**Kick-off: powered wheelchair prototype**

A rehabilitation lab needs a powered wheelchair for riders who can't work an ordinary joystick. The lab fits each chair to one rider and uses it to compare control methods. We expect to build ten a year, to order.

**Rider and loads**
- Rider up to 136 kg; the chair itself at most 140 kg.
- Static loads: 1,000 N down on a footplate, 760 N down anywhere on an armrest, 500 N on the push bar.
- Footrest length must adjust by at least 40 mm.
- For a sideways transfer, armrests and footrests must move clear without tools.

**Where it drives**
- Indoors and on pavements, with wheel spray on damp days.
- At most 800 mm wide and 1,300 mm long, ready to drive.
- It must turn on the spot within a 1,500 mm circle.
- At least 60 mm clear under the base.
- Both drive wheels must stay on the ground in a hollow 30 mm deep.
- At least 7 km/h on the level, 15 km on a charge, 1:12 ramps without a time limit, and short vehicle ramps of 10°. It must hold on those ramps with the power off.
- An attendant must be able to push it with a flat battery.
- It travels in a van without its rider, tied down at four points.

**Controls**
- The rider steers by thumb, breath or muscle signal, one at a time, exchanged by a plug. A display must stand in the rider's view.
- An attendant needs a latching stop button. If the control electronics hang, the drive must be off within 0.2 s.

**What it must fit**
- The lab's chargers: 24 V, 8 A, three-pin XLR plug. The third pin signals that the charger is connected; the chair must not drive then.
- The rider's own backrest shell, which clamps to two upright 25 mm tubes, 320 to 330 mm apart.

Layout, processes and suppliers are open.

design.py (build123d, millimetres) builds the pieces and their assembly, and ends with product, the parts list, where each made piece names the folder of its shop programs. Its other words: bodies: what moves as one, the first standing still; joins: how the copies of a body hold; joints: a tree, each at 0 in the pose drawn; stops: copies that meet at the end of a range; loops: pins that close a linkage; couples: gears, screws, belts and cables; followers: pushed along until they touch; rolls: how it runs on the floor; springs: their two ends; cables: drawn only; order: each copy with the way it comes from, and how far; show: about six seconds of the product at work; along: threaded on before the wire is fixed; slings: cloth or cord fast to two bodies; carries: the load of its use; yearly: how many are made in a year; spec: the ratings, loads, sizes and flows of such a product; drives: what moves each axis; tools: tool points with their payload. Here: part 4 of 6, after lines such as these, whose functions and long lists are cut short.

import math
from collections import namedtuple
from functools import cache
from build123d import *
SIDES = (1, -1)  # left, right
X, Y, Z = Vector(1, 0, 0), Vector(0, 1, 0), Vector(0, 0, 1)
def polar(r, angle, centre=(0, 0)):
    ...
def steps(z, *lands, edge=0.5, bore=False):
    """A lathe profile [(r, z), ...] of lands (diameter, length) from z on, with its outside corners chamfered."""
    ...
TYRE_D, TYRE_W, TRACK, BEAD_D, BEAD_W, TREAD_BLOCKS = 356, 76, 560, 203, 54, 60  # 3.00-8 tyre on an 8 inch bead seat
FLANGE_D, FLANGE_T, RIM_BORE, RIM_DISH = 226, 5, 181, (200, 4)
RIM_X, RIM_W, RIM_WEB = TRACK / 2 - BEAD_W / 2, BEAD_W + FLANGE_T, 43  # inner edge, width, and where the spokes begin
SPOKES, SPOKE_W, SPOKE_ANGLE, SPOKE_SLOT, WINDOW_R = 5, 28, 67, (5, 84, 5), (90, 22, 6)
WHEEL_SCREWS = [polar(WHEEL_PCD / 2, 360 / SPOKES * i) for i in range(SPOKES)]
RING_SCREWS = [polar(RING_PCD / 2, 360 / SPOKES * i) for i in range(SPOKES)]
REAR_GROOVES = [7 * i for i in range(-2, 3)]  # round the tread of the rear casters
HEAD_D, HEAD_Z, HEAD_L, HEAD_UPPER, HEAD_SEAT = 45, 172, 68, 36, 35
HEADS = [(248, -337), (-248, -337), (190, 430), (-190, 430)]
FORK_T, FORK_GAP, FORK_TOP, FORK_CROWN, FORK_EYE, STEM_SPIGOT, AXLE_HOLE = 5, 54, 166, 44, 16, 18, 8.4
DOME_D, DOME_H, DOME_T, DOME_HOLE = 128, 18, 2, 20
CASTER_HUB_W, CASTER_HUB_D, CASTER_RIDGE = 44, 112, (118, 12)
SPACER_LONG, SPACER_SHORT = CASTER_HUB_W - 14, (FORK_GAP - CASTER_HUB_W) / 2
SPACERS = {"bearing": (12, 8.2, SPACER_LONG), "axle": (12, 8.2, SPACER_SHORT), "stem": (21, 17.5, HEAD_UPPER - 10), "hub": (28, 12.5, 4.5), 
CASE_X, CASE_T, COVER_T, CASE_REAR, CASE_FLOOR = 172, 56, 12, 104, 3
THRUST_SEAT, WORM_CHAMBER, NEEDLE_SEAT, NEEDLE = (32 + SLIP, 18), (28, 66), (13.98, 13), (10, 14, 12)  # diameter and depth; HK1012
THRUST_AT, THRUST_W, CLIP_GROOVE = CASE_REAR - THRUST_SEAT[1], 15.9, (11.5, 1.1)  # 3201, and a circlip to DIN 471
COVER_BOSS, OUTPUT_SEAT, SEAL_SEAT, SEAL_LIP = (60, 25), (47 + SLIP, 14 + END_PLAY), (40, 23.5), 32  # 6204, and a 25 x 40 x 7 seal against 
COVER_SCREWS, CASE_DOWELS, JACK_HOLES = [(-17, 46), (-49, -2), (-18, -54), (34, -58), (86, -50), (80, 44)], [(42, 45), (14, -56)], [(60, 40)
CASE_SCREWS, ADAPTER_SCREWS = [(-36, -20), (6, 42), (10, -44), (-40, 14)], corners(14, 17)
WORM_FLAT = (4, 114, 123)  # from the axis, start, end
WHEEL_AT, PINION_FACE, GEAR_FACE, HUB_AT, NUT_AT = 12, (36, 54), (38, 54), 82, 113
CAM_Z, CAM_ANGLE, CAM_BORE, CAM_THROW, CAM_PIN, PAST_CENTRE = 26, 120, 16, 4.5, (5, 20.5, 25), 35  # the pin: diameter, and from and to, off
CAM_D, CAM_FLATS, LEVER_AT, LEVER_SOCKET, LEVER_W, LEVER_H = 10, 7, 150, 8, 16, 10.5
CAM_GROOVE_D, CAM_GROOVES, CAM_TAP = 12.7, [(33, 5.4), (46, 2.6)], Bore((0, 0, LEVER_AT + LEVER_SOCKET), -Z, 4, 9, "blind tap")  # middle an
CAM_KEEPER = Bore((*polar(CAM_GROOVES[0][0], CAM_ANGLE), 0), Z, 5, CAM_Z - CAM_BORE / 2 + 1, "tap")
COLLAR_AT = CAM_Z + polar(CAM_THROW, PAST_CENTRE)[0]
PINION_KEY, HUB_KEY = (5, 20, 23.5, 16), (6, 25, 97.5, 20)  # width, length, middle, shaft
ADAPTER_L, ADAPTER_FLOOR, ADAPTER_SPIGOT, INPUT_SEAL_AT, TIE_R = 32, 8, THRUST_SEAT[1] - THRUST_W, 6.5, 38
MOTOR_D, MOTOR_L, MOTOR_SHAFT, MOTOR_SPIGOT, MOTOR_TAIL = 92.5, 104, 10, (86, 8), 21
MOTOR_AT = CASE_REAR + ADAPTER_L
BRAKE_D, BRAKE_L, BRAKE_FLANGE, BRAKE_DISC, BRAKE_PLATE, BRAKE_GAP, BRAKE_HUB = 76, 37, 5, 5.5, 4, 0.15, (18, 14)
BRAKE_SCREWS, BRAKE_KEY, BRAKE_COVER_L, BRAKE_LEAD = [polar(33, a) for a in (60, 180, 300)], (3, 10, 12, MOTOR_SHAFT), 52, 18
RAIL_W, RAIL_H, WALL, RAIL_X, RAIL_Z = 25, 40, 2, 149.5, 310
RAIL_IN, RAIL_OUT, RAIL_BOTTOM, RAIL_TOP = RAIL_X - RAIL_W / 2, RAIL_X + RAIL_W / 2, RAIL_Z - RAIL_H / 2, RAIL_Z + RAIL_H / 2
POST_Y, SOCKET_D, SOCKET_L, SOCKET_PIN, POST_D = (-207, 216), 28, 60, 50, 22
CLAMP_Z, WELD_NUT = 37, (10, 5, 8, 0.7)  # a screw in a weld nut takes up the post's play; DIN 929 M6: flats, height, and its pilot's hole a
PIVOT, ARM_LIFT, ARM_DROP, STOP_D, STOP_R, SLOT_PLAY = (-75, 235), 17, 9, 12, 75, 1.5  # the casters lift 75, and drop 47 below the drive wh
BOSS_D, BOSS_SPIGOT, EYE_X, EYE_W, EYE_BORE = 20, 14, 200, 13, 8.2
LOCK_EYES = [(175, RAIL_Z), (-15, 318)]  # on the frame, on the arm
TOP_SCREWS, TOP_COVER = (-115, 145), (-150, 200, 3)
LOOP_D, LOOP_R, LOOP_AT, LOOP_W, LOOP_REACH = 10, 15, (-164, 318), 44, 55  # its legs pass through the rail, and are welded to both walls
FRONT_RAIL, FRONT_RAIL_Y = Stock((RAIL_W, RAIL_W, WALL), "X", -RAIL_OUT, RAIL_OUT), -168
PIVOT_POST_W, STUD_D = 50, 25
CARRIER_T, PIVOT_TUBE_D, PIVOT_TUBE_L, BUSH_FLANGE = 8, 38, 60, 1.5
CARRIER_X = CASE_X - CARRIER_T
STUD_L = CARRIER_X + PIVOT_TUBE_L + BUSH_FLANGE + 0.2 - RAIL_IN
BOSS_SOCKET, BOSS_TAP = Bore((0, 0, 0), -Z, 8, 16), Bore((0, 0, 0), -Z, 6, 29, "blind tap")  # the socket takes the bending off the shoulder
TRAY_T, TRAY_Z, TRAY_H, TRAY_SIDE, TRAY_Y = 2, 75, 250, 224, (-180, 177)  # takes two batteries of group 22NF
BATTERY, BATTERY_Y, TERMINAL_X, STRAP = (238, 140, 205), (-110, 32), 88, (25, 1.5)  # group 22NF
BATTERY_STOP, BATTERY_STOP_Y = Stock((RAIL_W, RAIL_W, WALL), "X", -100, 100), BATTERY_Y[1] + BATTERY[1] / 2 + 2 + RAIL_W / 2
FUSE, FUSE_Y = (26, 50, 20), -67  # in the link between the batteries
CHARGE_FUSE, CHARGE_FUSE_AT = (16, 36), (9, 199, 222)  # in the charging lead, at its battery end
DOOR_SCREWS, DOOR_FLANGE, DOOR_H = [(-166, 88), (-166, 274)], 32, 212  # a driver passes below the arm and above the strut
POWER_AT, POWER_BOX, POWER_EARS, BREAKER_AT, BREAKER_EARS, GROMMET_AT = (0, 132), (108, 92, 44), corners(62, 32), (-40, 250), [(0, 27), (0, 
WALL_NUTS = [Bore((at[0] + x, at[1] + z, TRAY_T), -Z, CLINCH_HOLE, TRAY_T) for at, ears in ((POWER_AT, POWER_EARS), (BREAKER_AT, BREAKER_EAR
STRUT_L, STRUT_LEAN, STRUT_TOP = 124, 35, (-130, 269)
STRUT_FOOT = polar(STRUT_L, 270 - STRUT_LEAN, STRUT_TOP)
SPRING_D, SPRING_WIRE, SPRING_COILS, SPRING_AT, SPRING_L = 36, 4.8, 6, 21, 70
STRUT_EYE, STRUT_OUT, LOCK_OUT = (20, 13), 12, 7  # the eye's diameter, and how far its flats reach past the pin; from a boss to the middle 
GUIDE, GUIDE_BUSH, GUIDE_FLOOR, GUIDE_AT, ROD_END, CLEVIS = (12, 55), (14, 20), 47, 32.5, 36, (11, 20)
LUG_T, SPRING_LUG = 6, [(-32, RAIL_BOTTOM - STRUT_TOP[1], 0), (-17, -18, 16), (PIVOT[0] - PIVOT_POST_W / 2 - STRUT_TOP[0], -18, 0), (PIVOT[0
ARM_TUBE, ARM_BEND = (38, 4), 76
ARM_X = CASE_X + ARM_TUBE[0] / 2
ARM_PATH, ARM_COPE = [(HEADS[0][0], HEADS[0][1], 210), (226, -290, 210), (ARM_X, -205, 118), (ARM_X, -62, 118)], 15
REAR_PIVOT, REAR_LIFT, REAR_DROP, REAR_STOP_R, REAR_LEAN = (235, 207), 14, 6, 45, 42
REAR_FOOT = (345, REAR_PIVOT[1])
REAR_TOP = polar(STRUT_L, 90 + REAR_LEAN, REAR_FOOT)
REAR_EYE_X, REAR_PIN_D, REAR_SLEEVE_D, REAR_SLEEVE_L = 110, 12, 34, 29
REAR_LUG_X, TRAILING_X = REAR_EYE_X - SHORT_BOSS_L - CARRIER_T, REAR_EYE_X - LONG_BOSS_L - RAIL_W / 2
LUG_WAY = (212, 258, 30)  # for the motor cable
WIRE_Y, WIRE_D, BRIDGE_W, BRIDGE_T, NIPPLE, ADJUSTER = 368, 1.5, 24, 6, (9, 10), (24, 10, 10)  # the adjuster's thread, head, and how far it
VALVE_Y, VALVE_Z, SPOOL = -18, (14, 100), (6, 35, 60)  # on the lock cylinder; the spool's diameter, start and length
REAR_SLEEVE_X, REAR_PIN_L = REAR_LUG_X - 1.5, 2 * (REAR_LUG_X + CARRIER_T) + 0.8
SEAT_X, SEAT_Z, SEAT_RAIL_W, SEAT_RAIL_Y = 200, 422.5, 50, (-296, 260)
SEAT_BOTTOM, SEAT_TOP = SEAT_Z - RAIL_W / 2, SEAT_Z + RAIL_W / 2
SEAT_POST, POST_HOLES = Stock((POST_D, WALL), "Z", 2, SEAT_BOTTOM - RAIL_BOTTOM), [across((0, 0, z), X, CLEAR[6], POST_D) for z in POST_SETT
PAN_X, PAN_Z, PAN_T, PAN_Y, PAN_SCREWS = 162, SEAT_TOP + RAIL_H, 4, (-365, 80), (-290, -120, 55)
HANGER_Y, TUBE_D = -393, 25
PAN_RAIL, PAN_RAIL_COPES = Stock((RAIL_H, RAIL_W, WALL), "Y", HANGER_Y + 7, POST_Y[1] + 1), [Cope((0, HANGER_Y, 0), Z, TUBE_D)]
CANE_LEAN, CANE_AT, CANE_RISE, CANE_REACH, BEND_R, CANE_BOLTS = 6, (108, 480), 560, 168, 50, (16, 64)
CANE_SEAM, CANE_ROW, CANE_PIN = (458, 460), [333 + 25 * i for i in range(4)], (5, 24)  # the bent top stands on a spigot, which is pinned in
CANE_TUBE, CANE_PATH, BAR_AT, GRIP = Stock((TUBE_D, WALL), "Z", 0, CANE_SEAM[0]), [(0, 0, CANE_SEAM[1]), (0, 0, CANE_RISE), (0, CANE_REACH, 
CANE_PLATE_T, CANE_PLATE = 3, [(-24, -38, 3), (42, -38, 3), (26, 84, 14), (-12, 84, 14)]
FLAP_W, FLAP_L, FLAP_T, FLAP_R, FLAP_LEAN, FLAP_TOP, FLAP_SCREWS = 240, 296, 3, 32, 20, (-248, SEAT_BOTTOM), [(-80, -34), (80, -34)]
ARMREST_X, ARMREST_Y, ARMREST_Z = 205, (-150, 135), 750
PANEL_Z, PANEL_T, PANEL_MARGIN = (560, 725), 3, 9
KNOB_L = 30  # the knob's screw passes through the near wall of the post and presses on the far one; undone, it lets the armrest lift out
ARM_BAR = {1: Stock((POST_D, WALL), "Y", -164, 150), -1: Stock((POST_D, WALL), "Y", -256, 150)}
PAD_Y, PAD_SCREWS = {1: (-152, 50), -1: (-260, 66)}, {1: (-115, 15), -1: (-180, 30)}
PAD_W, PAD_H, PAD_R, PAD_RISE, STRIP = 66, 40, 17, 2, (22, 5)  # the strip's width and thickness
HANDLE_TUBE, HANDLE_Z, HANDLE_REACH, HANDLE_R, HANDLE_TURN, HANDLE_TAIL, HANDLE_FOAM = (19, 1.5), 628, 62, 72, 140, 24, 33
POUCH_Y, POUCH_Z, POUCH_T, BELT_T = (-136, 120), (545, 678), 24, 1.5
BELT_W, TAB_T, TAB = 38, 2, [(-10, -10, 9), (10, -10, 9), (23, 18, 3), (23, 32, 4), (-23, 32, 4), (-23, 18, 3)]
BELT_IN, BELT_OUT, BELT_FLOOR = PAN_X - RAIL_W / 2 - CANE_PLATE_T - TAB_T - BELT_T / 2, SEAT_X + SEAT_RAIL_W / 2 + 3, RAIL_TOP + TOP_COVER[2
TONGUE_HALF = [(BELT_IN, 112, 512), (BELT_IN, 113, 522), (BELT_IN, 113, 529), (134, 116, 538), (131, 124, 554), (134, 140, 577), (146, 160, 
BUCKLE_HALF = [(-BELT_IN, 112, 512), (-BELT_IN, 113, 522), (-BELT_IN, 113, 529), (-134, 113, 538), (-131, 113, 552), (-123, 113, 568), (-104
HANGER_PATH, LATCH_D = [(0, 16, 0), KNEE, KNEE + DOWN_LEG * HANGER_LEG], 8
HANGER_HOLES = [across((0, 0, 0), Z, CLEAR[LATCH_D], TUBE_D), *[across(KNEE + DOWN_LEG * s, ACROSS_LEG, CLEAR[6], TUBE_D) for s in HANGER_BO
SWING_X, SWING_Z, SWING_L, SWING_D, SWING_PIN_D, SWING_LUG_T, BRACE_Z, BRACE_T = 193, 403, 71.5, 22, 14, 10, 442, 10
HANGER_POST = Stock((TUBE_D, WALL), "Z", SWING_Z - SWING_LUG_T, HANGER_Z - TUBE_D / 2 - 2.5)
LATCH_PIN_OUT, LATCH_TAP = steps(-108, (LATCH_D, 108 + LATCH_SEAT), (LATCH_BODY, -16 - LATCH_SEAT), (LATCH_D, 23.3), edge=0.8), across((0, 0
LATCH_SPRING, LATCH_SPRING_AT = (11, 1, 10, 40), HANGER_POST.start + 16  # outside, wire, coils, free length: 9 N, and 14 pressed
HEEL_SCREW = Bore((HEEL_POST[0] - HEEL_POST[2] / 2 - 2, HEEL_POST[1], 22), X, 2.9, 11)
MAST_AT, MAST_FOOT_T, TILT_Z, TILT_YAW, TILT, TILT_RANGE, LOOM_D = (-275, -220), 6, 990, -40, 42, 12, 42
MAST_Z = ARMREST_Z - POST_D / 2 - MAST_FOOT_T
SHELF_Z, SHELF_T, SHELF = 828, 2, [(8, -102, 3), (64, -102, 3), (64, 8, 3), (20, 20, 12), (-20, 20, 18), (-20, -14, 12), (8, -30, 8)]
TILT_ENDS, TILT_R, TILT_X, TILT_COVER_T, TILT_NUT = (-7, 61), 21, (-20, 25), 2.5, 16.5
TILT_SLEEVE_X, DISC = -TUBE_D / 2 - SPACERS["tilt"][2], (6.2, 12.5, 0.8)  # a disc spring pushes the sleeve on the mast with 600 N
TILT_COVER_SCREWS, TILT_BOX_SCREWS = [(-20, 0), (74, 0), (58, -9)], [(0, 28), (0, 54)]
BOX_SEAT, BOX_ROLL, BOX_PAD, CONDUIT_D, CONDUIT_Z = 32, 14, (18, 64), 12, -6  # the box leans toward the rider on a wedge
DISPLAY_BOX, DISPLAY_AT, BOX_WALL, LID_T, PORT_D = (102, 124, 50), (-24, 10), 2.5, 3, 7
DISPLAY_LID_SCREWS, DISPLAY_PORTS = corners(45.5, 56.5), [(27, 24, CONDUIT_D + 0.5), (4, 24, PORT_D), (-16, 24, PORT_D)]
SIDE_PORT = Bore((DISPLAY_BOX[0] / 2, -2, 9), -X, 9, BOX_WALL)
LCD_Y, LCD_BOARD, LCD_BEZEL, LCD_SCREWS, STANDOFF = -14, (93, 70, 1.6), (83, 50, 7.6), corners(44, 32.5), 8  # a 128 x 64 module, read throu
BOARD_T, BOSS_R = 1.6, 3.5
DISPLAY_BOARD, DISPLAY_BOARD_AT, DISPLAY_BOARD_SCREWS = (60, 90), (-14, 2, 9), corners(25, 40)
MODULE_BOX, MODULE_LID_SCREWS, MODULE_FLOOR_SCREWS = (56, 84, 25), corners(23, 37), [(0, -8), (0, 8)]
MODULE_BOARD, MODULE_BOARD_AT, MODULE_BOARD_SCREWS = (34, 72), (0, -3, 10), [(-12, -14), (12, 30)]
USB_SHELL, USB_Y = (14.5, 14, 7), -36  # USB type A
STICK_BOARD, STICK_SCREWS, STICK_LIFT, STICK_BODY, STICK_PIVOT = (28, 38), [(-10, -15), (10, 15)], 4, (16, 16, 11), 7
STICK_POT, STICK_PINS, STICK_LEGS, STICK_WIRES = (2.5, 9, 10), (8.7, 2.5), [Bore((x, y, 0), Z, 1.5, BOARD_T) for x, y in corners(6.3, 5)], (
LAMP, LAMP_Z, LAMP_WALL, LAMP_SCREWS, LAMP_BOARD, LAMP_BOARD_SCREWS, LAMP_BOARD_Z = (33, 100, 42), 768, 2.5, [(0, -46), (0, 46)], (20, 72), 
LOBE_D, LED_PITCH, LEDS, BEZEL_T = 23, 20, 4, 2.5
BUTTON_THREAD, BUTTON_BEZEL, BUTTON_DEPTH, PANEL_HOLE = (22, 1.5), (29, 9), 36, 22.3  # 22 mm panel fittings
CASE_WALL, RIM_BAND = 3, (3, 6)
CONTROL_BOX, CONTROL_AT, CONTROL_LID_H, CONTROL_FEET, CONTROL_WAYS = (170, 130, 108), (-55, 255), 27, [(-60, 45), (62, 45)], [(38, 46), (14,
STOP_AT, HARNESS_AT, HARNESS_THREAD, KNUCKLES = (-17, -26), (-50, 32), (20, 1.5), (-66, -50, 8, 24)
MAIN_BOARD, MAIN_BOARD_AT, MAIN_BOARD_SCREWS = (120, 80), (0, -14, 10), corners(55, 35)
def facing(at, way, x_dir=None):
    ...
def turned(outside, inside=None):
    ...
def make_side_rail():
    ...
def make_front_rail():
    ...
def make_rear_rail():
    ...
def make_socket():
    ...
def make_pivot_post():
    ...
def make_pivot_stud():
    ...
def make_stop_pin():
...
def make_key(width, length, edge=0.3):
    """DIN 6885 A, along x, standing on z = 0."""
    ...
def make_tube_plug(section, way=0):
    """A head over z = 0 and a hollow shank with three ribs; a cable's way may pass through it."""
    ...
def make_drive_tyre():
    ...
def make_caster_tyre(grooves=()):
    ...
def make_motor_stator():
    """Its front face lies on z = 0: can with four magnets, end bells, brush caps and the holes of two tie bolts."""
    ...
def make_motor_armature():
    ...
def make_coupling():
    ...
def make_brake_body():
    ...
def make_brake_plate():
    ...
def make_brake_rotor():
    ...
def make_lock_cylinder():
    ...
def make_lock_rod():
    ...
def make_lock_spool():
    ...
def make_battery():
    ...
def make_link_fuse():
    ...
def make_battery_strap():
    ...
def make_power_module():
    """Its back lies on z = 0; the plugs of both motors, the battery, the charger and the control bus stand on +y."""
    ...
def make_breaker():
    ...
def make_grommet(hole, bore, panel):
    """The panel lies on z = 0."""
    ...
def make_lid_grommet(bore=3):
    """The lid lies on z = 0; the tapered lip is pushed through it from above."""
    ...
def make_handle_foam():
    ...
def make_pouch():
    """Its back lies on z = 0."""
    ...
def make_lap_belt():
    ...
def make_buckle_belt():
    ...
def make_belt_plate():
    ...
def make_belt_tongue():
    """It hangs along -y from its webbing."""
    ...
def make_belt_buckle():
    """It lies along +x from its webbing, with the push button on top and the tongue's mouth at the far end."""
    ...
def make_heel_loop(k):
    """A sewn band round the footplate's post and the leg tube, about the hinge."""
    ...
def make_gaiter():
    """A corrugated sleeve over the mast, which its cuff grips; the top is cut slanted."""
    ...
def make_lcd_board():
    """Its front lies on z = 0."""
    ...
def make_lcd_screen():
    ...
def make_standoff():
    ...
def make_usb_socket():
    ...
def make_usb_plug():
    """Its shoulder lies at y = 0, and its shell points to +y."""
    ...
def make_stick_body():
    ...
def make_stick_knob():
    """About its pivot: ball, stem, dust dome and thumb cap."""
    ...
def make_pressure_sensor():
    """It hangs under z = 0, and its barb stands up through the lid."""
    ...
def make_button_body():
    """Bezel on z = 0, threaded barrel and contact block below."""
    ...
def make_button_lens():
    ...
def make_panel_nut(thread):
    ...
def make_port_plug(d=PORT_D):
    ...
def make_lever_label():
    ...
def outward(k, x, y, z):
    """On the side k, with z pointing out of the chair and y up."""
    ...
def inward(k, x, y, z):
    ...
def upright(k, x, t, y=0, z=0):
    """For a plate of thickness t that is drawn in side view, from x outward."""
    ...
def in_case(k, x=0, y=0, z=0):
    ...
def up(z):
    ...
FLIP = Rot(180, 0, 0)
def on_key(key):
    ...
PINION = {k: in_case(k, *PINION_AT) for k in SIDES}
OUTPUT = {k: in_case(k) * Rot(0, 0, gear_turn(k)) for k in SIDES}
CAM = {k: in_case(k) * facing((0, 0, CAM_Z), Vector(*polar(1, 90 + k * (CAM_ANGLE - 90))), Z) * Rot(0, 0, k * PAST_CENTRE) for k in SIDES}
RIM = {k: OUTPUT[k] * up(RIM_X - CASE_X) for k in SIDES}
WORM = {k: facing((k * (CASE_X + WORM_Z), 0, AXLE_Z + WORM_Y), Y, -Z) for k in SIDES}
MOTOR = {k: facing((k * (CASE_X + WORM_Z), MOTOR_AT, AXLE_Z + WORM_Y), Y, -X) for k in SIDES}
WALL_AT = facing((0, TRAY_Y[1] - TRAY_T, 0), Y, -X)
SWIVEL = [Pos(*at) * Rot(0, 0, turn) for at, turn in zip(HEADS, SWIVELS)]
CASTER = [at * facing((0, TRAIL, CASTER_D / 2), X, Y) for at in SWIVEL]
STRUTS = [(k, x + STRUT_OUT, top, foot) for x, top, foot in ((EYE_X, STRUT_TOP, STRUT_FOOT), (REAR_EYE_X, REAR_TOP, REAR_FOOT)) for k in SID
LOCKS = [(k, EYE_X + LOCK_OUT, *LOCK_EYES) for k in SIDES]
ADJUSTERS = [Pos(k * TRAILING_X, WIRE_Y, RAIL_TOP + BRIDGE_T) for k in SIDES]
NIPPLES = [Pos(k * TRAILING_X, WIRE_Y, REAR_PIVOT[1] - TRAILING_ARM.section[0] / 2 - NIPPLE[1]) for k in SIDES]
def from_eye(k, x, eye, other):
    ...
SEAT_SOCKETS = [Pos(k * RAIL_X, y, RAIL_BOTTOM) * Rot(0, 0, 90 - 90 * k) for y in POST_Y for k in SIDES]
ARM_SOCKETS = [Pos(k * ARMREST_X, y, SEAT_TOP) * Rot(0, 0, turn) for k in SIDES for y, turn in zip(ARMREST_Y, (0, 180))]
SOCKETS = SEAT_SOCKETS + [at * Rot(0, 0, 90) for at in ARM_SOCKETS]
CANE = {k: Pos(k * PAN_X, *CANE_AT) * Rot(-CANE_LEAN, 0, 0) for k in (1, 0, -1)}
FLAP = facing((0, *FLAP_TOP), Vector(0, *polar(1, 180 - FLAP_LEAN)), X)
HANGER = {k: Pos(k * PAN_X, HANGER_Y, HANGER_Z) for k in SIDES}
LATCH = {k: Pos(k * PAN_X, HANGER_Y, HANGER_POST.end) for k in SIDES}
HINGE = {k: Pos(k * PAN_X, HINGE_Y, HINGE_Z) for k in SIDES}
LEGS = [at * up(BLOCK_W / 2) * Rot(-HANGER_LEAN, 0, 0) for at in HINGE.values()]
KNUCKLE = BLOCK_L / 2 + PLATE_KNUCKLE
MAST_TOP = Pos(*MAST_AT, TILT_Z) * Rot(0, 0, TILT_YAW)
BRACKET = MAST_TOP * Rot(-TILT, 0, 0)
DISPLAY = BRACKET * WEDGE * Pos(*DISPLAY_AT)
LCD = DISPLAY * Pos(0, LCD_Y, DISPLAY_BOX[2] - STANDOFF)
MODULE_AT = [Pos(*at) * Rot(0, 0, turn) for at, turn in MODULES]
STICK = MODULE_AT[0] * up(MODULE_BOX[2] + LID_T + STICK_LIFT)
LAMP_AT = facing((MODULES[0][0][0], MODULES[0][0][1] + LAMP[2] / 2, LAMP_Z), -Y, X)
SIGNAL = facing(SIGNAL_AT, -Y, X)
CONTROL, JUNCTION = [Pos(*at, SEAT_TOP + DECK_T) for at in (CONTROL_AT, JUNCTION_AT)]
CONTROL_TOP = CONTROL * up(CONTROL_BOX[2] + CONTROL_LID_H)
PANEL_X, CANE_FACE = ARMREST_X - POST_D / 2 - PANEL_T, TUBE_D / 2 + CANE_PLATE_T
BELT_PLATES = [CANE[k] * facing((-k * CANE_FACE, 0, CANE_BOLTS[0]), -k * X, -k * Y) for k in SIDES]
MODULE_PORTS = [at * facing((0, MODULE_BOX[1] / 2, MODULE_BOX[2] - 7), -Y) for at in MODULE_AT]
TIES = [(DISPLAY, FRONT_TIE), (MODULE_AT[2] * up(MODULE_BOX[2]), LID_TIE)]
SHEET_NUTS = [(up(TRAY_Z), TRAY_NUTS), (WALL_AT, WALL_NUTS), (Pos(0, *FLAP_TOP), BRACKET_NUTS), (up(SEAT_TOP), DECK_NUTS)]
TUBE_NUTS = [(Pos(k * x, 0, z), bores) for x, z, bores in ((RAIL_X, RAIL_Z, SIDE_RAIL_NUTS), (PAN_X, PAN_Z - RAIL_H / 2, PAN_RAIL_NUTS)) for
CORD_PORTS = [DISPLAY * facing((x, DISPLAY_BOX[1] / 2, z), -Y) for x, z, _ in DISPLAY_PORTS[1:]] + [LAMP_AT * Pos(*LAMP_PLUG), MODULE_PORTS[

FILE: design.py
BEARING_AT = {
    3201: [WORM[k] * up(THRUST_AT) for k in SIDES],
    6001: [at for k in SIDES for at in (PINION[k] * up(CASE_FLOOR), PINION[k] * up(CASE_T))],
    6003: [OUTPUT[k] * up(CASE_FLOOR) for k in SIDES] + [at * up(HEAD_Z + z) for at in SWIVEL for z in (0, HEAD_UPPER)],
    6204: [OUTPUT[k] * up(CASE_T) for k in SIDES],
    608: [at * up(z) for at in CASTER for z in (SPACER_LONG / 2, -CASTER_HUB_W / 2)],
}


def copies(piece, places):
    return [place * piece for place in places]


def holes(place, points, z=0):
    return [place * Pos(x, y, z) for x, y in points]


if __name__ == "__main__":
    assembly = Compound(children=[
        # base frame
        up(TRAY_Z) * make_battery_tray(),  # Battery tray-1
        WALL_AT * make_rear_wall(),  # Rear wall-1
        Pos(0, BATTERY_STOP_Y, TRAY_Z + TRAY_T + RAIL_W / 2) * make_battery_stop(),  # Battery stop-1
        *copies(make_side_rail(), [Pos(k * RAIL_X, 0, RAIL_Z) for k in SIDES]),  # Side rail
        Pos(0, FRONT_RAIL_Y, RAIL_TOP + RAIL_W / 2) * make_front_rail(),  # Front rail-1
        Pos(0, TRAY_Y[1] + RAIL_W / 2, RAIL_Z) * make_rear_rail(),  # Rear rail-1
        *copies(make_socket(), SOCKETS),  # Socket
        *copies(make_weld_nut(), [at * facing((SOCKET_D / 2, 0, CLAMP_Z), X, Y) for at in SOCKETS]),  # Weld nut
        *copies(make_pivot_post(), [Pos(k * RAIL_X, *PIVOT) for k in SIDES]),  # Pivot post
        *copies(make_pivot_stud(), [outward(k, RAIL_IN, *PIVOT) for k in SIDES]),  # Pivot stud
        *copies(make_stop_pin(), [outward(k, RAIL_IN, *polar(STOP_R, 90, PIVOT)) for k in SIDES]),  # Stop pin
        *copies(make_spring_lug(), [upright(k, RAIL_OUT - LUG_T, LUG_T, *STRUT_TOP) for k in SIDES]),  # Spring lug
        *copies(make_rear_lug(), [upright(k, REAR_LUG_X, CARRIER_T) for k in SIDES]),  # Rear lug
        Pos(0, WIRE_Y, RAIL_TOP) * make_cable_bridge(),  # Cable bridge-1
        *copies(make_long_boss(), [outward(k, x, *at) for x, at in ((EYE_X, STRUT_TOP), (EYE_X, LOCK_EYES[0]), (REAR_EYE_X, REAR_FOOT)) for k in SIDES]),  # Long boss
        *copies(make_short_boss(), [outward(k, x, *at) for x, at in ((EYE_X, STRUT_FOOT), (EYE_X, LOCK_EYES[1]), (REAR_EYE_X, REAR_TOP)) for k in SIDES]),  # Short boss
        *copies(make_tie_down_loop(), [Pos(k * RAIL_OUT, *LOOP_AT) * Rot(0, 0, 90 - 90 * k) for k in SIDES]),  # Tie-down loop
        facing((0, TRAY_Y[0] - 2 * TRAY_T, TRAY_Z), Y, -X) * make_battery_door(),  # Battery door-1
        up(RAIL_TOP) * make_top_cover(),  # Top cover-1
        *copies(make_battery(), [Pos(0, y, TRAY_Z + TRAY_T) * Rot(0, 0, turn) for y, turn in zip(BATTERY_Y, (0, 180))]),  # Battery
        *copies(make_battery_strap(), [Pos(0, y, TRAY_Z + TRAY_T) for y in BATTERY_Y]),  # Battery strap
        WALL_AT * Pos(*POWER_AT, TRAY_T) * make_power_module(),  # Power module-1
        WALL_AT * Pos(*BREAKER_AT, TRAY_T) * make_breaker(),  # Circuit breaker-1
        Pos(TERMINAL_X, FUSE_Y, TRAY_Z + TRAY_T + BATTERY[2]) * make_link_fuse(),  # Link fuse-1
        Pos(*CHARGE_FUSE_AT) * turned(steps(-CHARGE_FUSE[1] / 2, CHARGE_FUSE, edge=2)),  # Charge fuse-1
        WALL_AT * Pos(*GROMMET_AT) * make_grommet(30, 24, TRAY_T),  # Grommet-1
        *copies(make_grommet(LUG_WAY[2], 24, CARRIER_T), [outward(k, REAR_LUG_X, *LUG_WAY[:2]) for k in SIDES]),  # Lug grommet
        *copies(make_clinch_nut(), [at * facing(hole.at, hole.along) * up(hole.depth) for at, bores in SHEET_NUTS for hole in bores]),  # Clinch nut
        *copies(make_rivet_nut(), [at * facing(hole.at, -hole.along) for at, bores in TUBE_NUTS for hole in bores]),  # Rivet nut
        *copies(make_tube_plug(FRONT_RAIL.section), [outward(k, RAIL_OUT, FRONT_RAIL_Y, RAIL_TOP + RAIL_W / 2) for k in SIDES]),  # Front rail plug
        *copies(make_button_screw(4, 8), [WALL_AT * Pos(*hole.at) * up(4) for hole in WALL_NUTS]),  # Module screw
        *copies(make_button_screw(4, 6), [outward(k, RAIL_IN + TRAY_T, *at) for k in SIDES for at in DOOR_SCREWS]),  # Door screw
        *copies(make_button_screw(4, 16), [Pos(k * RAIL_X, y, RAIL_TOP + TOP_COVER[2]) for k in SIDES for y in TOP_SCREWS]),  # Top cover screw
        # front arms
        outward(1, CARRIER_X, *PIVOT) * make_left_carrier(),  # Left carrier-1
        outward(-1, CARRIER_X, *PIVOT) * make_right_carrier(),  # Right carrier-1
        Pos(*ARM_PATH[0]) * make_left_arm_tube(),  # Left arm tube-1
        Pos(*HEADS[1], ARM_PATH[0][2]) * make_right_arm_tube(),  # Right arm tube-1
        *copies(make_tube_plug(ARM_TUBE), [facing((k * ARM_X, *ARM_PATH[-1][1:]), Y) for k in SIDES]),  # Arm plug
        *copies(make_pivot_tube(), [outward(k, CARRIER_X, *PIVOT) for k in SIDES]),  # Pivot tube
        *copies(make_flanged_bush(STUD_D, 28, 21.5, 35, BUSH_FLANGE), [at for k in SIDES for at in (outward(k, CARRIER_X + PIVOT_TUBE_L, *PIVOT), inward(k, CARRIER_X, *PIVOT))]),  # Pivot bush
        *copies(make_ring(10.5, 30, 2.5), [outward(k, RAIL_IN + STUD_L, *PIVOT) for k in SIDES]),  # Pivot washer
        *copies(make_button_screw(10, 20), [outward(k, RAIL_IN + STUD_L + 2.5, *PIVOT) for k in SIDES]),  # Pivot screw
        # rear arm
        Pos(0, HEADS[2][1], REAR_PIVOT[1]) * make_rear_beam(),  # Rear beam-1
        *copies(make_trailing_arm(), [Pos(k * TRAILING_X, *REAR_PIVOT) for k in SIDES]),  # Trailing arm
        *copies(make_rear_sleeve(), [outward(k, REAR_SLEEVE_X, *REAR_PIVOT) for k in SIDES]),  # Rear sleeve
        *copies(make_flanged_bush(REAR_PIN_D, 14, 15, 20, 1), [outward(k, REAR_SLEEVE_X, *REAR_PIVOT) for k in SIDES]),  # Rear bush
        *copies(make_rear_pin(), [outward(1, 0, *polar(r, 0, REAR_PIVOT)) for r in (0, REAR_STOP_R)]),  # Rear pin
        *copies(make_ring(6.4, 18, 1.6), [outward(k, REAR_PIN_L / 2, *polar(r, 0, REAR_PIVOT)) for r in (0, REAR_STOP_R) for k in SIDES]),  # Rear pin washer
        *copies(make_button_screw(6, 12), [outward(k, REAR_PIN_L / 2 + 1.6, *polar(r, 0, REAR_PIVOT)) for r in (0, REAR_STOP_R) for k in SIDES]),  # Rear pin screw
        # struts and lock cylinders
        *copies(make_strut_body(), [from_eye(k, x, top, foot) for k, x, top, foot in STRUTS]),  # Strut body
        *copies(make_strut_rod(), [from_eye(k, x, foot, top) for k, x, top, foot in STRUTS]),  # Strut rod
        *copies(make_ring(GUIDE[0] + 0.03, GUIDE_BUSH[0] + 0.03, GUIDE_BUSH[1]), [from_eye(*strut) * up(GUIDE_FLOOR) for strut in STRUTS]),  # Guide bush
        *copies(make_shoulder_screw(*GUIDE, 10, 16, 3.7, 18, 9, 6), [from_eye(k, x, foot, top) * up(GUIDE_AT) for k, x, top, foot in STRUTS]),  # Guide screw
        *copies(make_eye_bush(), [outward(k, x - SPACERS["eye"][2] / 2, *eye) for k, x, *eyes in STRUTS for eye in eyes]),  # Eye bush
        *copies(make_front_spring(), [from_eye(*strut) * up(SPRING_AT) for strut in STRUTS[:2]]),  # Front spring
        *copies(make_rear_spring(), [from_eye(*strut) * up(SPRING_AT) for strut in STRUTS[2:]]),  # Rear spring
        *copies(make_lock_cylinder(), [from_eye(*lock) for lock in LOCKS]),  # Lock cylinder
        *copies(make_lock_rod(), [from_eye(k, x, foot, top) for k, x, top, foot in LOCKS]),  # Lock rod
        *copies(make_lock_spool(), [from_eye(*lock) * Pos(0, VALVE_Y) for lock in LOCKS]),  # Lock spool
        *copies(make_shoulder_screw(8, 40, 6, 11, 2.6, 13, 5.5, 4), [outward(k, x - STRUT_OUT - BOSS_SOCKET.depth, *eye) for k, x, *eyes in STRUTS for eye in eyes]),  # Eye screw
        *copies(make_shoulder_screw(8, 30, 6, 11, 2.6, 13, 5.5, 4), [outward(k, x - LOCK_OUT - BOSS_SOCKET.depth, *eye) for k, x, *eyes in LOCKS for eye in eyes]),  # Lock screw
        *copies(make_adjuster(), [at * up(ADJUSTER[2]) for at in ADJUSTERS]),  # Cable adjuster
        *copies(make_thin_nut(), ADJUSTERS),  # Adjuster nut
        *copies(make_ring(WIRE_D, *NIPPLE), NIPPLES),  # Cable nipple
        # casters
        *copies(make_head_tube(), [Pos(*at, HEAD_Z) for at in HEADS]),  # Head tube
        *copies(make_tube_plug((HEAD_D, (HEAD_D - HEAD_SEAT) / 2)), [Pos(*at, HEAD_Z + HEAD_L) for at in HEADS[:2]]),  # Head cap
        *copies(make_fork(), [at * up(FORK_TOP) * Rot(0, 180, 0) for at in SWIVEL]),  # Fork
        *copies(make_caster_stem(), [at * up(HEAD_Z) for at in SWIVEL]),  # Caster stem
        *copies(make_fork_dome(), [at * turn * up(-FORK_GAP / 2 - FORK_T - dome_point(DOME_D / 2 - 1, DOME_R - DOME_T)[1]) for at in CASTER for turn in (FLIP, Rot())]),  # Fork dome
        *copies(make_stem_spacer(), [at * up(HEAD_Z + 10) for at in SWIVEL]),  # Stem spacer
        *copies(make_ring(13, 24, 2.5), [at * up(HEAD_Z + HEAD_UPPER + 10) for at in SWIVEL]),  # Stem washer
        *copies(make_lock_nut(12), [at * up(HEAD_Z + HEAD_UPPER + 12.5) for at in SWIVEL]),  # Stem nut
        *copies(make_caster_hub(), CASTER),  # Caster hub
        *copies(make_caster_tyre(), CASTER[:2]),  # Caster tyre
        *copies(make_caster_tyre(REAR_GROOVES), CASTER[2:]),  # Rear caster tyre
        *copies(make_bearing_spacer(), [at * up(-SPACER_LONG / 2) for at in CASTER]),  # Bearing spacer
        *copies(make_axle_spacer(), [at * up(z) for at in CASTER for z in (CASTER_HUB_W / 2, -FORK_GAP / 2)]),  # Axle spacer
        *copies(make_cap_screw(8, 80), [at * FLIP * up(FORK_GAP / 2 + FORK_T) for at in CASTER]),  # Axle bolt
        *copies(make_lock_nut(8), [at * up(FORK_GAP / 2 + FORK_T) for at in CASTER]),  # Axle nut
        *copies(make_bearing(608)[0], BEARING_AT[608]),  # Inner ring 608
        *copies(make_bearing(608)[1], BEARING_AT[608]),  # Outer ring 608
        # gearmotors
        in_case(1) * make_left_gear_case(),  # Left gear case-1
        in_case(-1) * make_right_gear_case(),  # Right gear case-1
        in_case(1, z=CASE_T) * make_left_gear_cover(),  # Left gear cover-1
        in_case(-1, z=CASE_T) * make_right_gear_cover(),  # Right gear cover-1
        *copies(make_worm(), WORM.values()),  # Worm
        *copies(make_worm_wheel(), [at * up(WHEEL_AT) for at in PINION.values()]),  # Worm wheel
        *copies(make_ring(16.05, 22, 1), [at * up(WHEEL_AT - 1) for at in PINION.values()]),  # Wheel shim
        *copies(make_pinion_shaft(), PINION.values()),  # Pinion shaft
        *copies(make_key(*PINION_KEY[:2]), [at * on_key(PINION_KEY) for at in PINION.values()]),  # Worm wheel key
        *copies(make_output_gear(), OUTPUT.values()),  # Output gear
        *copies(make_output_shaft(), OUTPUT.values()),  # Output shaft
        *copies(make_key(*HUB_KEY[:2]), [at * on_key(HUB_KEY) for at in OUTPUT.values()]),  # Output key
        *copies(make_clutch_collar(), [at * up(COLLAR_AT) for at in OUTPUT.values()]),  # Clutch collar
        *copies(make_clutch_cam(), CAM.values()),  # Clutch cam
        *copies(make_o_ring(12.5, 2), [at * up(CAM_GROOVES[1][0]) for at in CAM.values()]),  # Cam ring
        *copies(make_set_screw(5, 16), [in_case(k, *CAM_KEEPER.at[:2], CAM_Z - CAM_GROOVE_D / 2 - 16.3) * FLIP for k in SIDES]),  # Cam screw
        *copies(make_seal_sleeve(), OUTPUT.values()),  # Seal sleeve
        *copies(make_shaft_seal(25, SEAL_SEAT[0]), [at * up(CASE_T + SEAL_SEAT[1]) * FLIP for at in OUTPUT.values()]),  # Output seal
        *copies(make_shaft_seal(12, 22), [at * up(INPUT_SEAL_AT - ADAPTER_L) * FLIP for at in MOTOR.values()]),  # Input seal
        *copies(turned(steps(0, NEEDLE[1:], edge=0.7), steps(0, (NEEDLE[0] + 0.02, NEEDLE[2]), bore=True)), [at * up(CASE_REAR - WORM_CHAMBER[1] - NEEDLE_SEAT[1]) for at in WORM.values()]),  # Needle bearing
        *copies(make_circlip(), [at * up(THRUST_AT + THRUST_W) for at in WORM.values()]),  # Worm circlip
        *copies(make_bearing(3201)[0], BEARING_AT[3201]),  # Inner ring 3201
        *copies(make_bearing(3201)[1], BEARING_AT[3201]),  # Outer ring 3201
        *copies(make_bearing(6001)[0], BEARING_AT[6001]),  # Inner ring 6001
        *copies(make_bearing(6001)[1], BEARING_AT[6001]),  # Outer ring 6001
        *copies(make_bearing(6003)[0], BEARING_AT[6003]),  # Inner ring 6003
        *copies(make_bearing(6003)[1], BEARING_AT[6003]),  # Outer ring 6003
        *copies(make_bearing(6204)[0], BEARING_AT[6204]),  # Inner ring 6204
        *copies(make_bearing(6204)[1], BEARING_AT[6204]),  # Outer ring 6204
        *copies(turned(steps(0, (4, 12), edge=0.4)), [in_case(k, *at, CASE_T - 6) for k in SIDES for at in CASE_DOWELS]),  # Dowel

        *copies(make_cap_screw(4, 20), [in_case(k, *at, CASE_T + COVER_T) for k in SIDES for at in COVER_SCREWS]),  # Cover screw
        *copies(make_countersunk_screw(), [in_case(k, *at, -CARRIER_T) * FLIP for k in SIDES for at in CASE_SCREWS]),  # Case screw
        *copies(make_motor_adapter(), [at * up(-ADAPTER_L) for at in MOTOR.values()]),  # Motor adapter
        *copies(make_cap_screw(4, 16), [p for at in MOTOR.values() for p in holes(at, ADAPTER_SCREWS, ADAPTER_FLOOR - ADAPTER_L)]),  # Adapter screw
        *copies(make_coupling(), [at * up(WORM_FLAT[1]) for at in WORM.values()]),  # Coupling
        *copies(make_motor_stator(), MOTOR.values()),  # Motor stator
        *copies(make_motor_armature(), [at * up(MOTOR_AT) for at in WORM.values()]),  # Motor armature
        *copies(make_cap_screw(5, 110), [at * Pos(0, k * TIE_R, MOTOR_L - 5.5) for at in MOTOR.values() for k in SIDES]),  # Tie bolt
        *copies(make_key(*BRAKE_KEY[:2], 0.2), [at * up(MOTOR_AT + MOTOR_L) * on_key(BRAKE_KEY) for at in WORM.values()]),  # Brake key
        *copies(make_brake_body(), [at * up(MOTOR_L) for at in MOTOR.values()]),  # Brake body
        *copies(make_brake_plate(), [at * up(MOTOR_L) for at in MOTOR.values()]),  # Brake plate
        *copies(make_brake_rotor(), [at * up(MOTOR_AT + MOTOR_L) for at in WORM.values()]),  # Brake rotor
        *copies(make_release_lever(), [CAM[k] * up(LEVER_AT) * Rot(0, 0, 90 - 90 * k) for k in SIDES]),  # Release lever
        *copies(make_button_screw(4, 10), [at * up(LEVER_AT + LEVER_H) for at in CAM.values()]),  # Lever screw
        *copies(make_cap_screw(4, 45), [p for at in MOTOR.values() for p in holes(at, BRAKE_SCREWS, MOTOR_L + BRAKE_L)]),  # Brake screw
        *copies(make_brake_cover(), [at * up(MOTOR_L - MOTOR_SPIGOT[1]) for at in MOTOR.values()]),  # Brake cover
        *copies(make_button_screw(3, 8), [at * facing((k * MOTOR_D / 2, 0, MOTOR_L - MOTOR_SPIGOT[1] / 2), k * X) for at in MOTOR.values() for k in SIDES]),  # Brake cover screw
        # drive wheels
        *copies(make_wheel_hub(), OUTPUT.values()),  # Wheel hub
        *copies(make_hub_washer(), [at * up(NUT_AT) for at in OUTPUT.values()]),  # Hub washer
        *copies(make_lock_nut(12), [at * up(NUT_AT + SPACERS["hub"][2]) for at in OUTPUT.values()]),  # Hub nut
        *copies(make_rim(), RIM.values()),  # Rim
        *copies(make_rim_ring(), [at * up(-FLANGE_T) for at in RIM.values()]),  # Rim ring
        *copies(make_drive_tyre(), [at * up(BEAD_W / 2) for at in RIM.values()]),  # Drive tyre
        *copies(make_button_screw(5, 16), [p * FLIP for at in RIM.values() for p in holes(at, RING_SCREWS, -FLANGE_T)]),  # Ring screw
        *copies(make_button_screw(8, 20), [p for at in RIM.values() for p in holes(at, WHEEL_SCREWS, RIM_W - RIM_DISH[1] - SPOKE_SLOT[2])]),  # Wheel screw
        # seat
        *copies(make_seat_rail(), [Pos(k * SEAT_X, 0, SEAT_Z) * Rot(0, 90 - 90 * k, 0) for k in SIDES]),  # Seat rail
        *copies(make_seat_bar(), [Pos(0, y, SEAT_Z) for y in POST_Y]),  # Seat bar
        *copies(make_seat_post(), SEAT_SOCKETS),  # Seat post
        *copies(make_pan_rail(), [Pos(k * PAN_X, 0, PAN_Z - RAIL_H / 2) for k in SIDES]),  # Pan rail
        *copies(make_tube_plug((RAIL_W, RAIL_H, WALL)), [facing((k * PAN_X, PAN_RAIL.end, PAN_Z - RAIL_H / 2), Y, X) for k in SIDES]),  # Pan rail plug
        *copies(make_tube_plug((POST_D, WALL)), [at * up(SEAT_POST.start) * FLIP for at in SEAT_SOCKETS]),  # Post plug
        *copies(make_cane_plate(), [upright(k, x, CANE_PLATE_T, *CANE_AT) for k in SIDES for x in (PAN_X + RAIL_W / 2, PAN_X - RAIL_W / 2 - CANE_PLATE_T)]),  # Cane plate
        Pos(0, *FLAP_TOP) * make_flap_bracket(),  # Flap bracket-1
        up(SEAT_TOP) * make_deck(),  # Deck-1
        *copies(make_tube_plug((SEAT_RAIL_W, RAIL_W, WALL)), [facing((k * SEAT_X, y, SEAT_Z), way * Y, X) for k in SIDES for y, way in zip(SEAT_RAIL_Y, (-1, 1))]),  # Rail plug
        *copies(make_lever_label(), [outward(k, SEAT_X + SEAT_RAIL_W / 2, polar(LEVER_AT, CAM_ANGLE)[0], SEAT_Z) for k in SIDES]),  # Lever label
        *copies(make_button_screw(6, 40), [outward(k, RAIL_X + SOCKET_D / 2, y, RAIL_BOTTOM + SOCKET_PIN) for y in POST_Y for k in SIDES]),  # Socket bolt
        *copies(make_lock_nut(6), [inward(k, RAIL_X - SOCKET_D / 2, y, RAIL_BOTTOM + SOCKET_PIN) for y in POST_Y for k in SIDES]),  # Socket nut
        *copies(make_set_screw(6, 10), [at * facing((POST_D / 2 + 10, 0, CLAMP_Z), X) for at in SEAT_SOCKETS]),  # Post screw
        FLAP * make_front_flap(),  # Front flap-1
        *copies(make_button_screw(4, 8), holes(FLAP, FLAP_SCREWS, FLAP_T)),  # Flap screw
        up(PAN_Z) * make_seat_pan(),  # Seat pan-1
        *copies(make_button_screw(4, 16), [Pos(k * PAN_X, y, PAN_Z + PAN_T) for k in SIDES for y in PAN_SCREWS]),  # Pan screw
        up(PAN_Z + PAN_T) * make_cushion(),  # Cushion-1
        up(PAN_Z + PAN_T) * make_cushion_cover(),  # Cushion cover-1
        *copies(make_cane(), [CANE[k] for k in SIDES]),  # Cane
        *copies(make_cane_top(), [CANE[k] for k in SIDES]),  # Cane top
        *copies(make_cane_spigot(), [CANE[k] for k in SIDES]),  # Cane spigot
        *copies(make_spring_pin(*CANE_PIN), [CANE[k] * facing((0, 0, CANE_ROW[-1]), X) for k in SIDES]),  # Cane pin
        *copies(make_cane_grip(), [CANE[k] * facing(CANE_PATH[2], Y, X) for k in SIDES]),  # Cane grip
        CANE[0] * facing((0, BAR_AT, CANE_RISE), X) * make_push_bar(),  # Push bar-1
        CANE[0] * Pos(0, BAR_AT, CANE_RISE) * make_bar_pad(),  # Bar pad-1
        *copies(make_button_screw(6, 35), [CANE[k] * facing((k * TUBE_D / 2, BAR_AT, CANE_RISE), k * X) for k in SIDES]),  # Bar screw
        *copies(make_button_screw(6, 40), [CANE[k] * outward(k, CANE_FACE, 0, CANE_BOLTS[1]) for k in SIDES]),  # Cane bolt
        *copies(make_lock_nut(6), [CANE[k] * inward(k, -CANE_FACE, 0, CANE_BOLTS[1]) for k in SIDES]),  # Cane nut
        make_lap_belt(),  # Lap belt-1
        make_buckle_belt(),  # Lap belt end-1
        *copies(make_belt_plate(), BELT_PLATES),  # Belt plate
        outward(1, BELT_OUT + BELT_T / 2, *TONGUE_HALF[-1][1:3]) * make_belt_tongue(),  # Belt tongue-1
        Pos(*BUCKLE_HALF[-1]) * up(-BELT_T / 2) * make_belt_buckle(),  # Belt buckle-1
        *copies(make_button_screw(6, 45), [CANE[k] * outward(k, CANE_FACE, 0, CANE_BOLTS[0]) for k in SIDES]),  # Belt screw
        *copies(make_lock_nut(6), [at * up(TAB_T) for at in BELT_PLATES]),  # Belt nut
        # armrests
        *copies(make_arm_post(), ARM_SOCKETS),  # Arm post
        Pos(ARMREST_X, 0, ARMREST_Z) * make_left_arm_bar(),  # Left arm bar-1
        Pos(-ARMREST_X, 0, ARMREST_Z) * make_right_arm_bar(),  # Right arm bar-1
        *copies(make_tube_plug((POST_D, WALL)), [facing((k * ARMREST_X, y, ARMREST_Z), way * Y) for k in SIDES for y, way in zip(ARM_BAR[k][2:], (-1, 1))]),  # Bar plug
        *copies(make_handle(), [Pos(k * ARMREST_X, ARMREST_Y[0], HANDLE_Z) for k in SIDES]),  # Handle
        *copies(make_handle_foam(), [Pos(k * ARMREST_X, ARMREST_Y[0], HANDLE_Z) for k in SIDES]),  # Handle foam
        Pos(ARMREST_X, 0, ARMREST_Z + POST_D / 2) * make_left_pad_strip(),  # Left pad strip-1
        Pos(-ARMREST_X, 0, ARMREST_Z + POST_D / 2) * make_right_pad_strip(),  # Right pad strip-1
        Pos(ARMREST_X, 0, ARMREST_Z + PAD_RISE) * make_left_arm_pad(),  # Left arm pad-1
        Pos(-ARMREST_X, 0, ARMREST_Z + PAD_RISE) * make_right_arm_pad(),  # Right arm pad-1
        *copies(make_button_screw(5, 30), [Pos(k * ARMREST_X, y, ARMREST_Z - POST_D / 2) * FLIP for k in SIDES for y in PAD_SCREWS[k]]),  # Pad screw
        upright(1, PANEL_X, PANEL_T) * make_left_side_panel(),  # Left side panel-1
        upright(-1, PANEL_X, PANEL_T) * make_right_side_panel(),  # Right side panel-1
        *copies(make_button_screw(4, 25), [inward(k, PANEL_X, *at) for k in SIDES for at in PANEL_SCREWS]),  # Panel screw
        upright(1, PANEL_X + PANEL_T, POUCH_T) * make_pouch(),  # Pouch-1
        *copies(make_hand_screw(KNOB_L, 25, 12, 6), [at * facing((0, KNOB_L - math.sqrt((POST_D / 2 - WALL) ** 2 - shank(6, 0)[0][0] ** 2), CLAMP_Z), Y) for at in ARM_SOCKETS]),  # Armrest knob
        # footrests
        *copies(make_hanger_post(), [Pos(k * PAN_X, HANGER_Y) for k in SIDES]),  # Hanger post
        *copies(make_latch_bush(), [LATCH[k] * at for k in SIDES for at in (Pos(), up(HANGER_POST.start - HANGER_POST.end) * FLIP)]),  # Latch bush
        *copies(make_latch_pin(), LATCH.values()),  # Latch pin
        *copies(make_latch_spring(), [Pos(k * PAN_X, HANGER_Y, LATCH_SPRING_AT) for k in SIDES]),  # Latch spring
        *copies(make_shoulder_screw(8, 25, 6, 11, 2.6, 13, 5.5, 4), [at * facing(LATCH_TAP.at, -Y) for at in LATCH.values()]),  # Latch lever
        *copies(make_swing_lug(), [Pos(k * PAN_X, HANGER_Y, z) * Rot(0, 0, 90 - 90 * k) for z in (HANGER_POST.start, PAN_Z) for k in SIDES]),  # Swing lug
        *copies(make_swing_sleeve(), [Pos(k * SWING_X, HANGER_Y, SWING_Z) for k in SIDES]),  # Swing sleeve
        *copies(make_swing_pin(), [Pos(k * SWING_X, HANGER_Y, HANGER_POST.start - 0.5) for k in SIDES]),  # Swing pin
        *copies(make_hand_screw(12, 24, 5), [Pos(k * SWING_X, HANGER_Y, HANGER_POST.start - 0.5) * FLIP for k in SIDES]),  # Swing screw
        *copies(make_hanger(), HANGER.values()),  # Hanger
        *copies(make_hanger_plug(), [at * facing(HANGER_PATH[0], Y, Z) for at in HANGER.values()]),  # Hanger plug
        *copies(make_button_screw(8, 12), [at * up(TUBE_D / 2) for at in HANGER.values()]),  # Plug screw
        *copies(make_brace(), [Pos(SWING_X, HANGER_Y, BRACE_Z), Pos(-SWING_X, HANGER_Y, BRACE_Z + BRACE_T) * Rot(0, 180, 0)]),  # Brace
        *copies(make_leg_tube(), LEGS),  # Leg tube
        *copies(make_leg_collar(), LEGS),  # Leg collar
        *copies(make_button_screw(6, 35), [at * facing(hole.at, -hole.along) for at in HANGER.values() for hole in HANGER_HOLES[1:]]),  # Leg bolt
        *copies(make_lock_nut(6), [at * facing(hole.at + hole.along * hole.depth, hole.along) for at in HANGER.values() for hole in HANGER_HOLES[1:]]),  # Leg nut
        *copies(make_hinge_block(), HINGE.values()),  # Hinge block
        HINGE[1] * make_left_footplate(),  # Left footplate-1
        HINGE[-1] * make_right_footplate(),  # Right footplate-1
        *copies(make_button_screw(8, 80), [at * facing((0, -KNUCKLE, 0), -Y) for at in HINGE.values()]),  # Hinge bolt
        *copies(make_lock_nut(8), [at * facing((0, KNUCKLE, 0), Y) for at in HINGE.values()]),  # Hinge nut
        HINGE[1] * make_heel_loop(1),  # Left heel loop-1
        HINGE[-1] * make_heel_loop(-1),  # Right heel loop-1
        *copies(make_tapping_screw(2.9, 9.5), [HINGE[k] * inward(k, *HEEL_SCREW.at) for k in SIDES]),  # Loop screw
        # mast and display
        Pos(*MAST_AT, MAST_Z) * make_mast_foot(),  # Mast foot-1
        MAST_TOP * make_mast(),  # Mast-1
        Pos(*MAST_AT, MAST_Z) * FLIP * make_tube_plug((TUBE_D, WALL), CONDUIT_D + 0.5),  # Mast grommet-1
        Pos(*MAST_AT, SHELF_Z) * make_joystick_shelf(),  # Joystick shelf-1
        Pos(*MAST_AT, SHELF_Z + SHELF_T) * Rot(0, 0, TILT_YAW) * make_gaiter(),  # Mast gaiter-1
        BRACKET * make_tilt_bracket(),  # Tilt bracket-1
        BRACKET * facing((TILT_SLEEVE_X, 0, 0), X) * make_tilt_sleeve(),  # Tilt sleeve-1
        BRACKET * facing((TILT_SLEEVE_X, 0, 0), -X) * make_ring(*DISC),  # Disc spring-1
        BRACKET * facing((TILT_SLEEVE_X - DISC[2], 0, 0), -X) * make_cap_screw(6, 45),  # Tilt screw-1
        BRACKET * facing((TILT_NUT, 0, 0), X, Y) * make_lock_nut(6),  # Tilt nut-1
        BRACKET * facing((TILT_X[1], 0, 0), X, Y) * make_bracket_cover(),  # Bracket cover-1
        *copies(make_tapping_screw(2.9, 9.5), holes(BRACKET * facing((TILT_X[1], 0, 0), X, Y), TILT_COVER_SCREWS, TILT_COVER_T) + holes(DISPLAY, DISPLAY_FLOOR_SCREWS, BOX_WALL)),  # Bracket screw
        DISPLAY * make_display_box(),  # Display box-1
        DISPLAY * Pos(*DISPLAY_BOARD_AT) * make_display_board(),  # Display board-1
        DISPLAY * up(DISPLAY_BOX[2]) * make_display_lid(),  # Display lid-1
        *copies(make_tapping_screw(2.2, 6.5), holes(DISPLAY * Pos(*DISPLAY_BOARD_AT), DISPLAY_BOARD_SCREWS, BOARD_T)),  # Display board screw
        *copies(make_tapping_screw(2.2, 9.5), holes(DISPLAY, DISPLAY_LID_SCREWS, DISPLAY_BOX[2] + LID_T)),  # Display lid screw
        *copies(make_grommet(PORT_D, 3, BOX_WALL), CORD_PORTS),  # Cord grip
        DISPLAY * facing(SIDE_PORT.at, SIDE_PORT.along) * make_port_plug(SIDE_PORT.d),  # Side plug-1
        *copies(make_tie_mount(), [at * facing(hole.at, hole.along, X) * up(hole.depth) for at, hole in TIES]),  # Tie mount
        *copies(make_tapping_screw(2.9, 6.5), [at * facing(hole.at, -hole.along) for at, hole in TIES]),  # Tie screw
        LCD * make_lcd_board(),  # LCD board-1
        LCD * make_lcd_screen(),  # LCD screen-1
        *copies(make_standoff(), holes(LCD, LCD_SCREWS)),  # Standoff
        *copies(make_button_screw(2.5, 6), holes(LCD, LCD_SCREWS, STANDOFF + LID_T)),  # Standoff screw
        *copies(make_button_screw(2.5, 4), [at * FLIP for at in holes(LCD, LCD_SCREWS, -LCD_BOARD[2])]),  # LCD screw
        # input modules and lamps
        *copies(make_module_box(), MODULE_AT),  # Module box
        *copies(make_module_board(), [at * Pos(*MODULE_BOARD_AT) for at in MODULE_AT[:2]]),  # Module board
        MODULE_AT[2] * Pos(*MODULE_BOARD_AT) * make_muscle_board(),  # Muscle board-1
        *copies(make_port_plug(), MODULE_PORTS[:2]),  # Port plug
        *copies(make_usb_socket(), [at * Pos(0, USB_Y, USB_Z) for at in MODULE_AT]),  # USB socket
        MODULE_AT[0] * Pos(0, USB_Y - USB_SHELL[1] / 2 - 3, USB_Z + USB_SHELL[2] / 2) * make_usb_plug(),  # USB plug-1
        MODULE_AT[0] * up(MODULE_BOX[2]) * make_joystick_lid(),  # Joystick lid-1
        MODULE_AT[0] * Pos(*STICK_WIRES, MODULE_BOX[2]) * make_lid_grommet(),  # Lid grommet-1
        MODULE_AT[1] * up(MODULE_BOX[2]) * make_breath_lid(),  # Breath lid-1
        MODULE_AT[2] * up(MODULE_BOX[2]) * make_plain_lid(),  # Plain lid-1
        MODULE_AT[1] * up(MODULE_BOX[2]) * make_pressure_sensor(),  # Pressure sensor-1
        *copies(make_tapping_screw(2.2, 6.5), [p for at in MODULE_AT for p in holes(at * Pos(*MODULE_BOARD_AT), MODULE_BOARD_SCREWS, BOARD_T)]),  # Module board screw
        *copies(make_tapping_screw(2.2, 9.5), [p for at in MODULE_AT for p in holes(at, MODULE_LID_SCREWS, MODULE_BOX[2] + LID_T)]),  # Module lid screw
        STICK * make_stick_board(),  # Stick board-1
        STICK * up(BOARD_T) * make_stick_body(),  # Stick body-1
        STICK * up(BOARD_T + STICK_PIVOT) * make_stick_knob(),  # Stick knob-1
        *copies(make_tapping_screw(2.2, 6.5), holes(STICK, STICK_SCREWS, BOARD_T)),  # Stick screw
        LAMP_AT * make_lamp_body(),  # Lamp body-1
        LAMP_AT * up(LAMP_BOARD_Z) * make_lamp_board(),  # Lamp board-1
        LAMP_AT * up(LAMP[2]) * make_lamp_bezel(),  # Lamp bezel-1
        LAMP_AT * up(LAMP[2]) * make_lamp_lens(),  # Lamp lens-1
        *copies(make_tapping_screw(2.2, 6.5), holes(LAMP_AT, LAMP_BOARD_SCREWS, LAMP_BOARD_Z + BOARD_T)),  # Lamp board screw
        *copies(make_tapping_screw(2.9, 9.5), holes(LAMP_AT, LAMP_SCREWS, LAMP[2] + BEZEL_T)),  # Lens screw
        *copies(make_tapping_screw(2.9, 13), holes(MODULE_AT[0], MODULE_FLOOR_SCREWS, BOX_WALL)),  # Shelf screw
        SIGNAL * make_signal_housing(),  # Signal housing-1
        SIGNAL * make_button_body(),  # Signal lamp-1
        SIGNAL * make_button_lens(),  # Signal lens-1
        SIGNAL * up(-CASE_WALL - 4) * make_panel_nut(BUTTON_THREAD[0]),  # Signal nut-1
        *copies(make_tapping_screw(2.9, 9.5), [outward(1, PANEL_X + PANEL_T, *at) for at in SIGNAL_FIXINGS]),  # Signal screw
        # rear enclosures
        CONTROL * make_control_box(),  # Control box-1
        CONTROL * up(CONTROL_BOX[2]) * make_control_lid(),  # Control lid-1
        CONTROL * Pos(*MAIN_BOARD_AT) * make_interface_board(),  # Interface board-1
        CONTROL_TOP * Pos(*STOP_AT) * make_button_body(),  # Stop switch-1
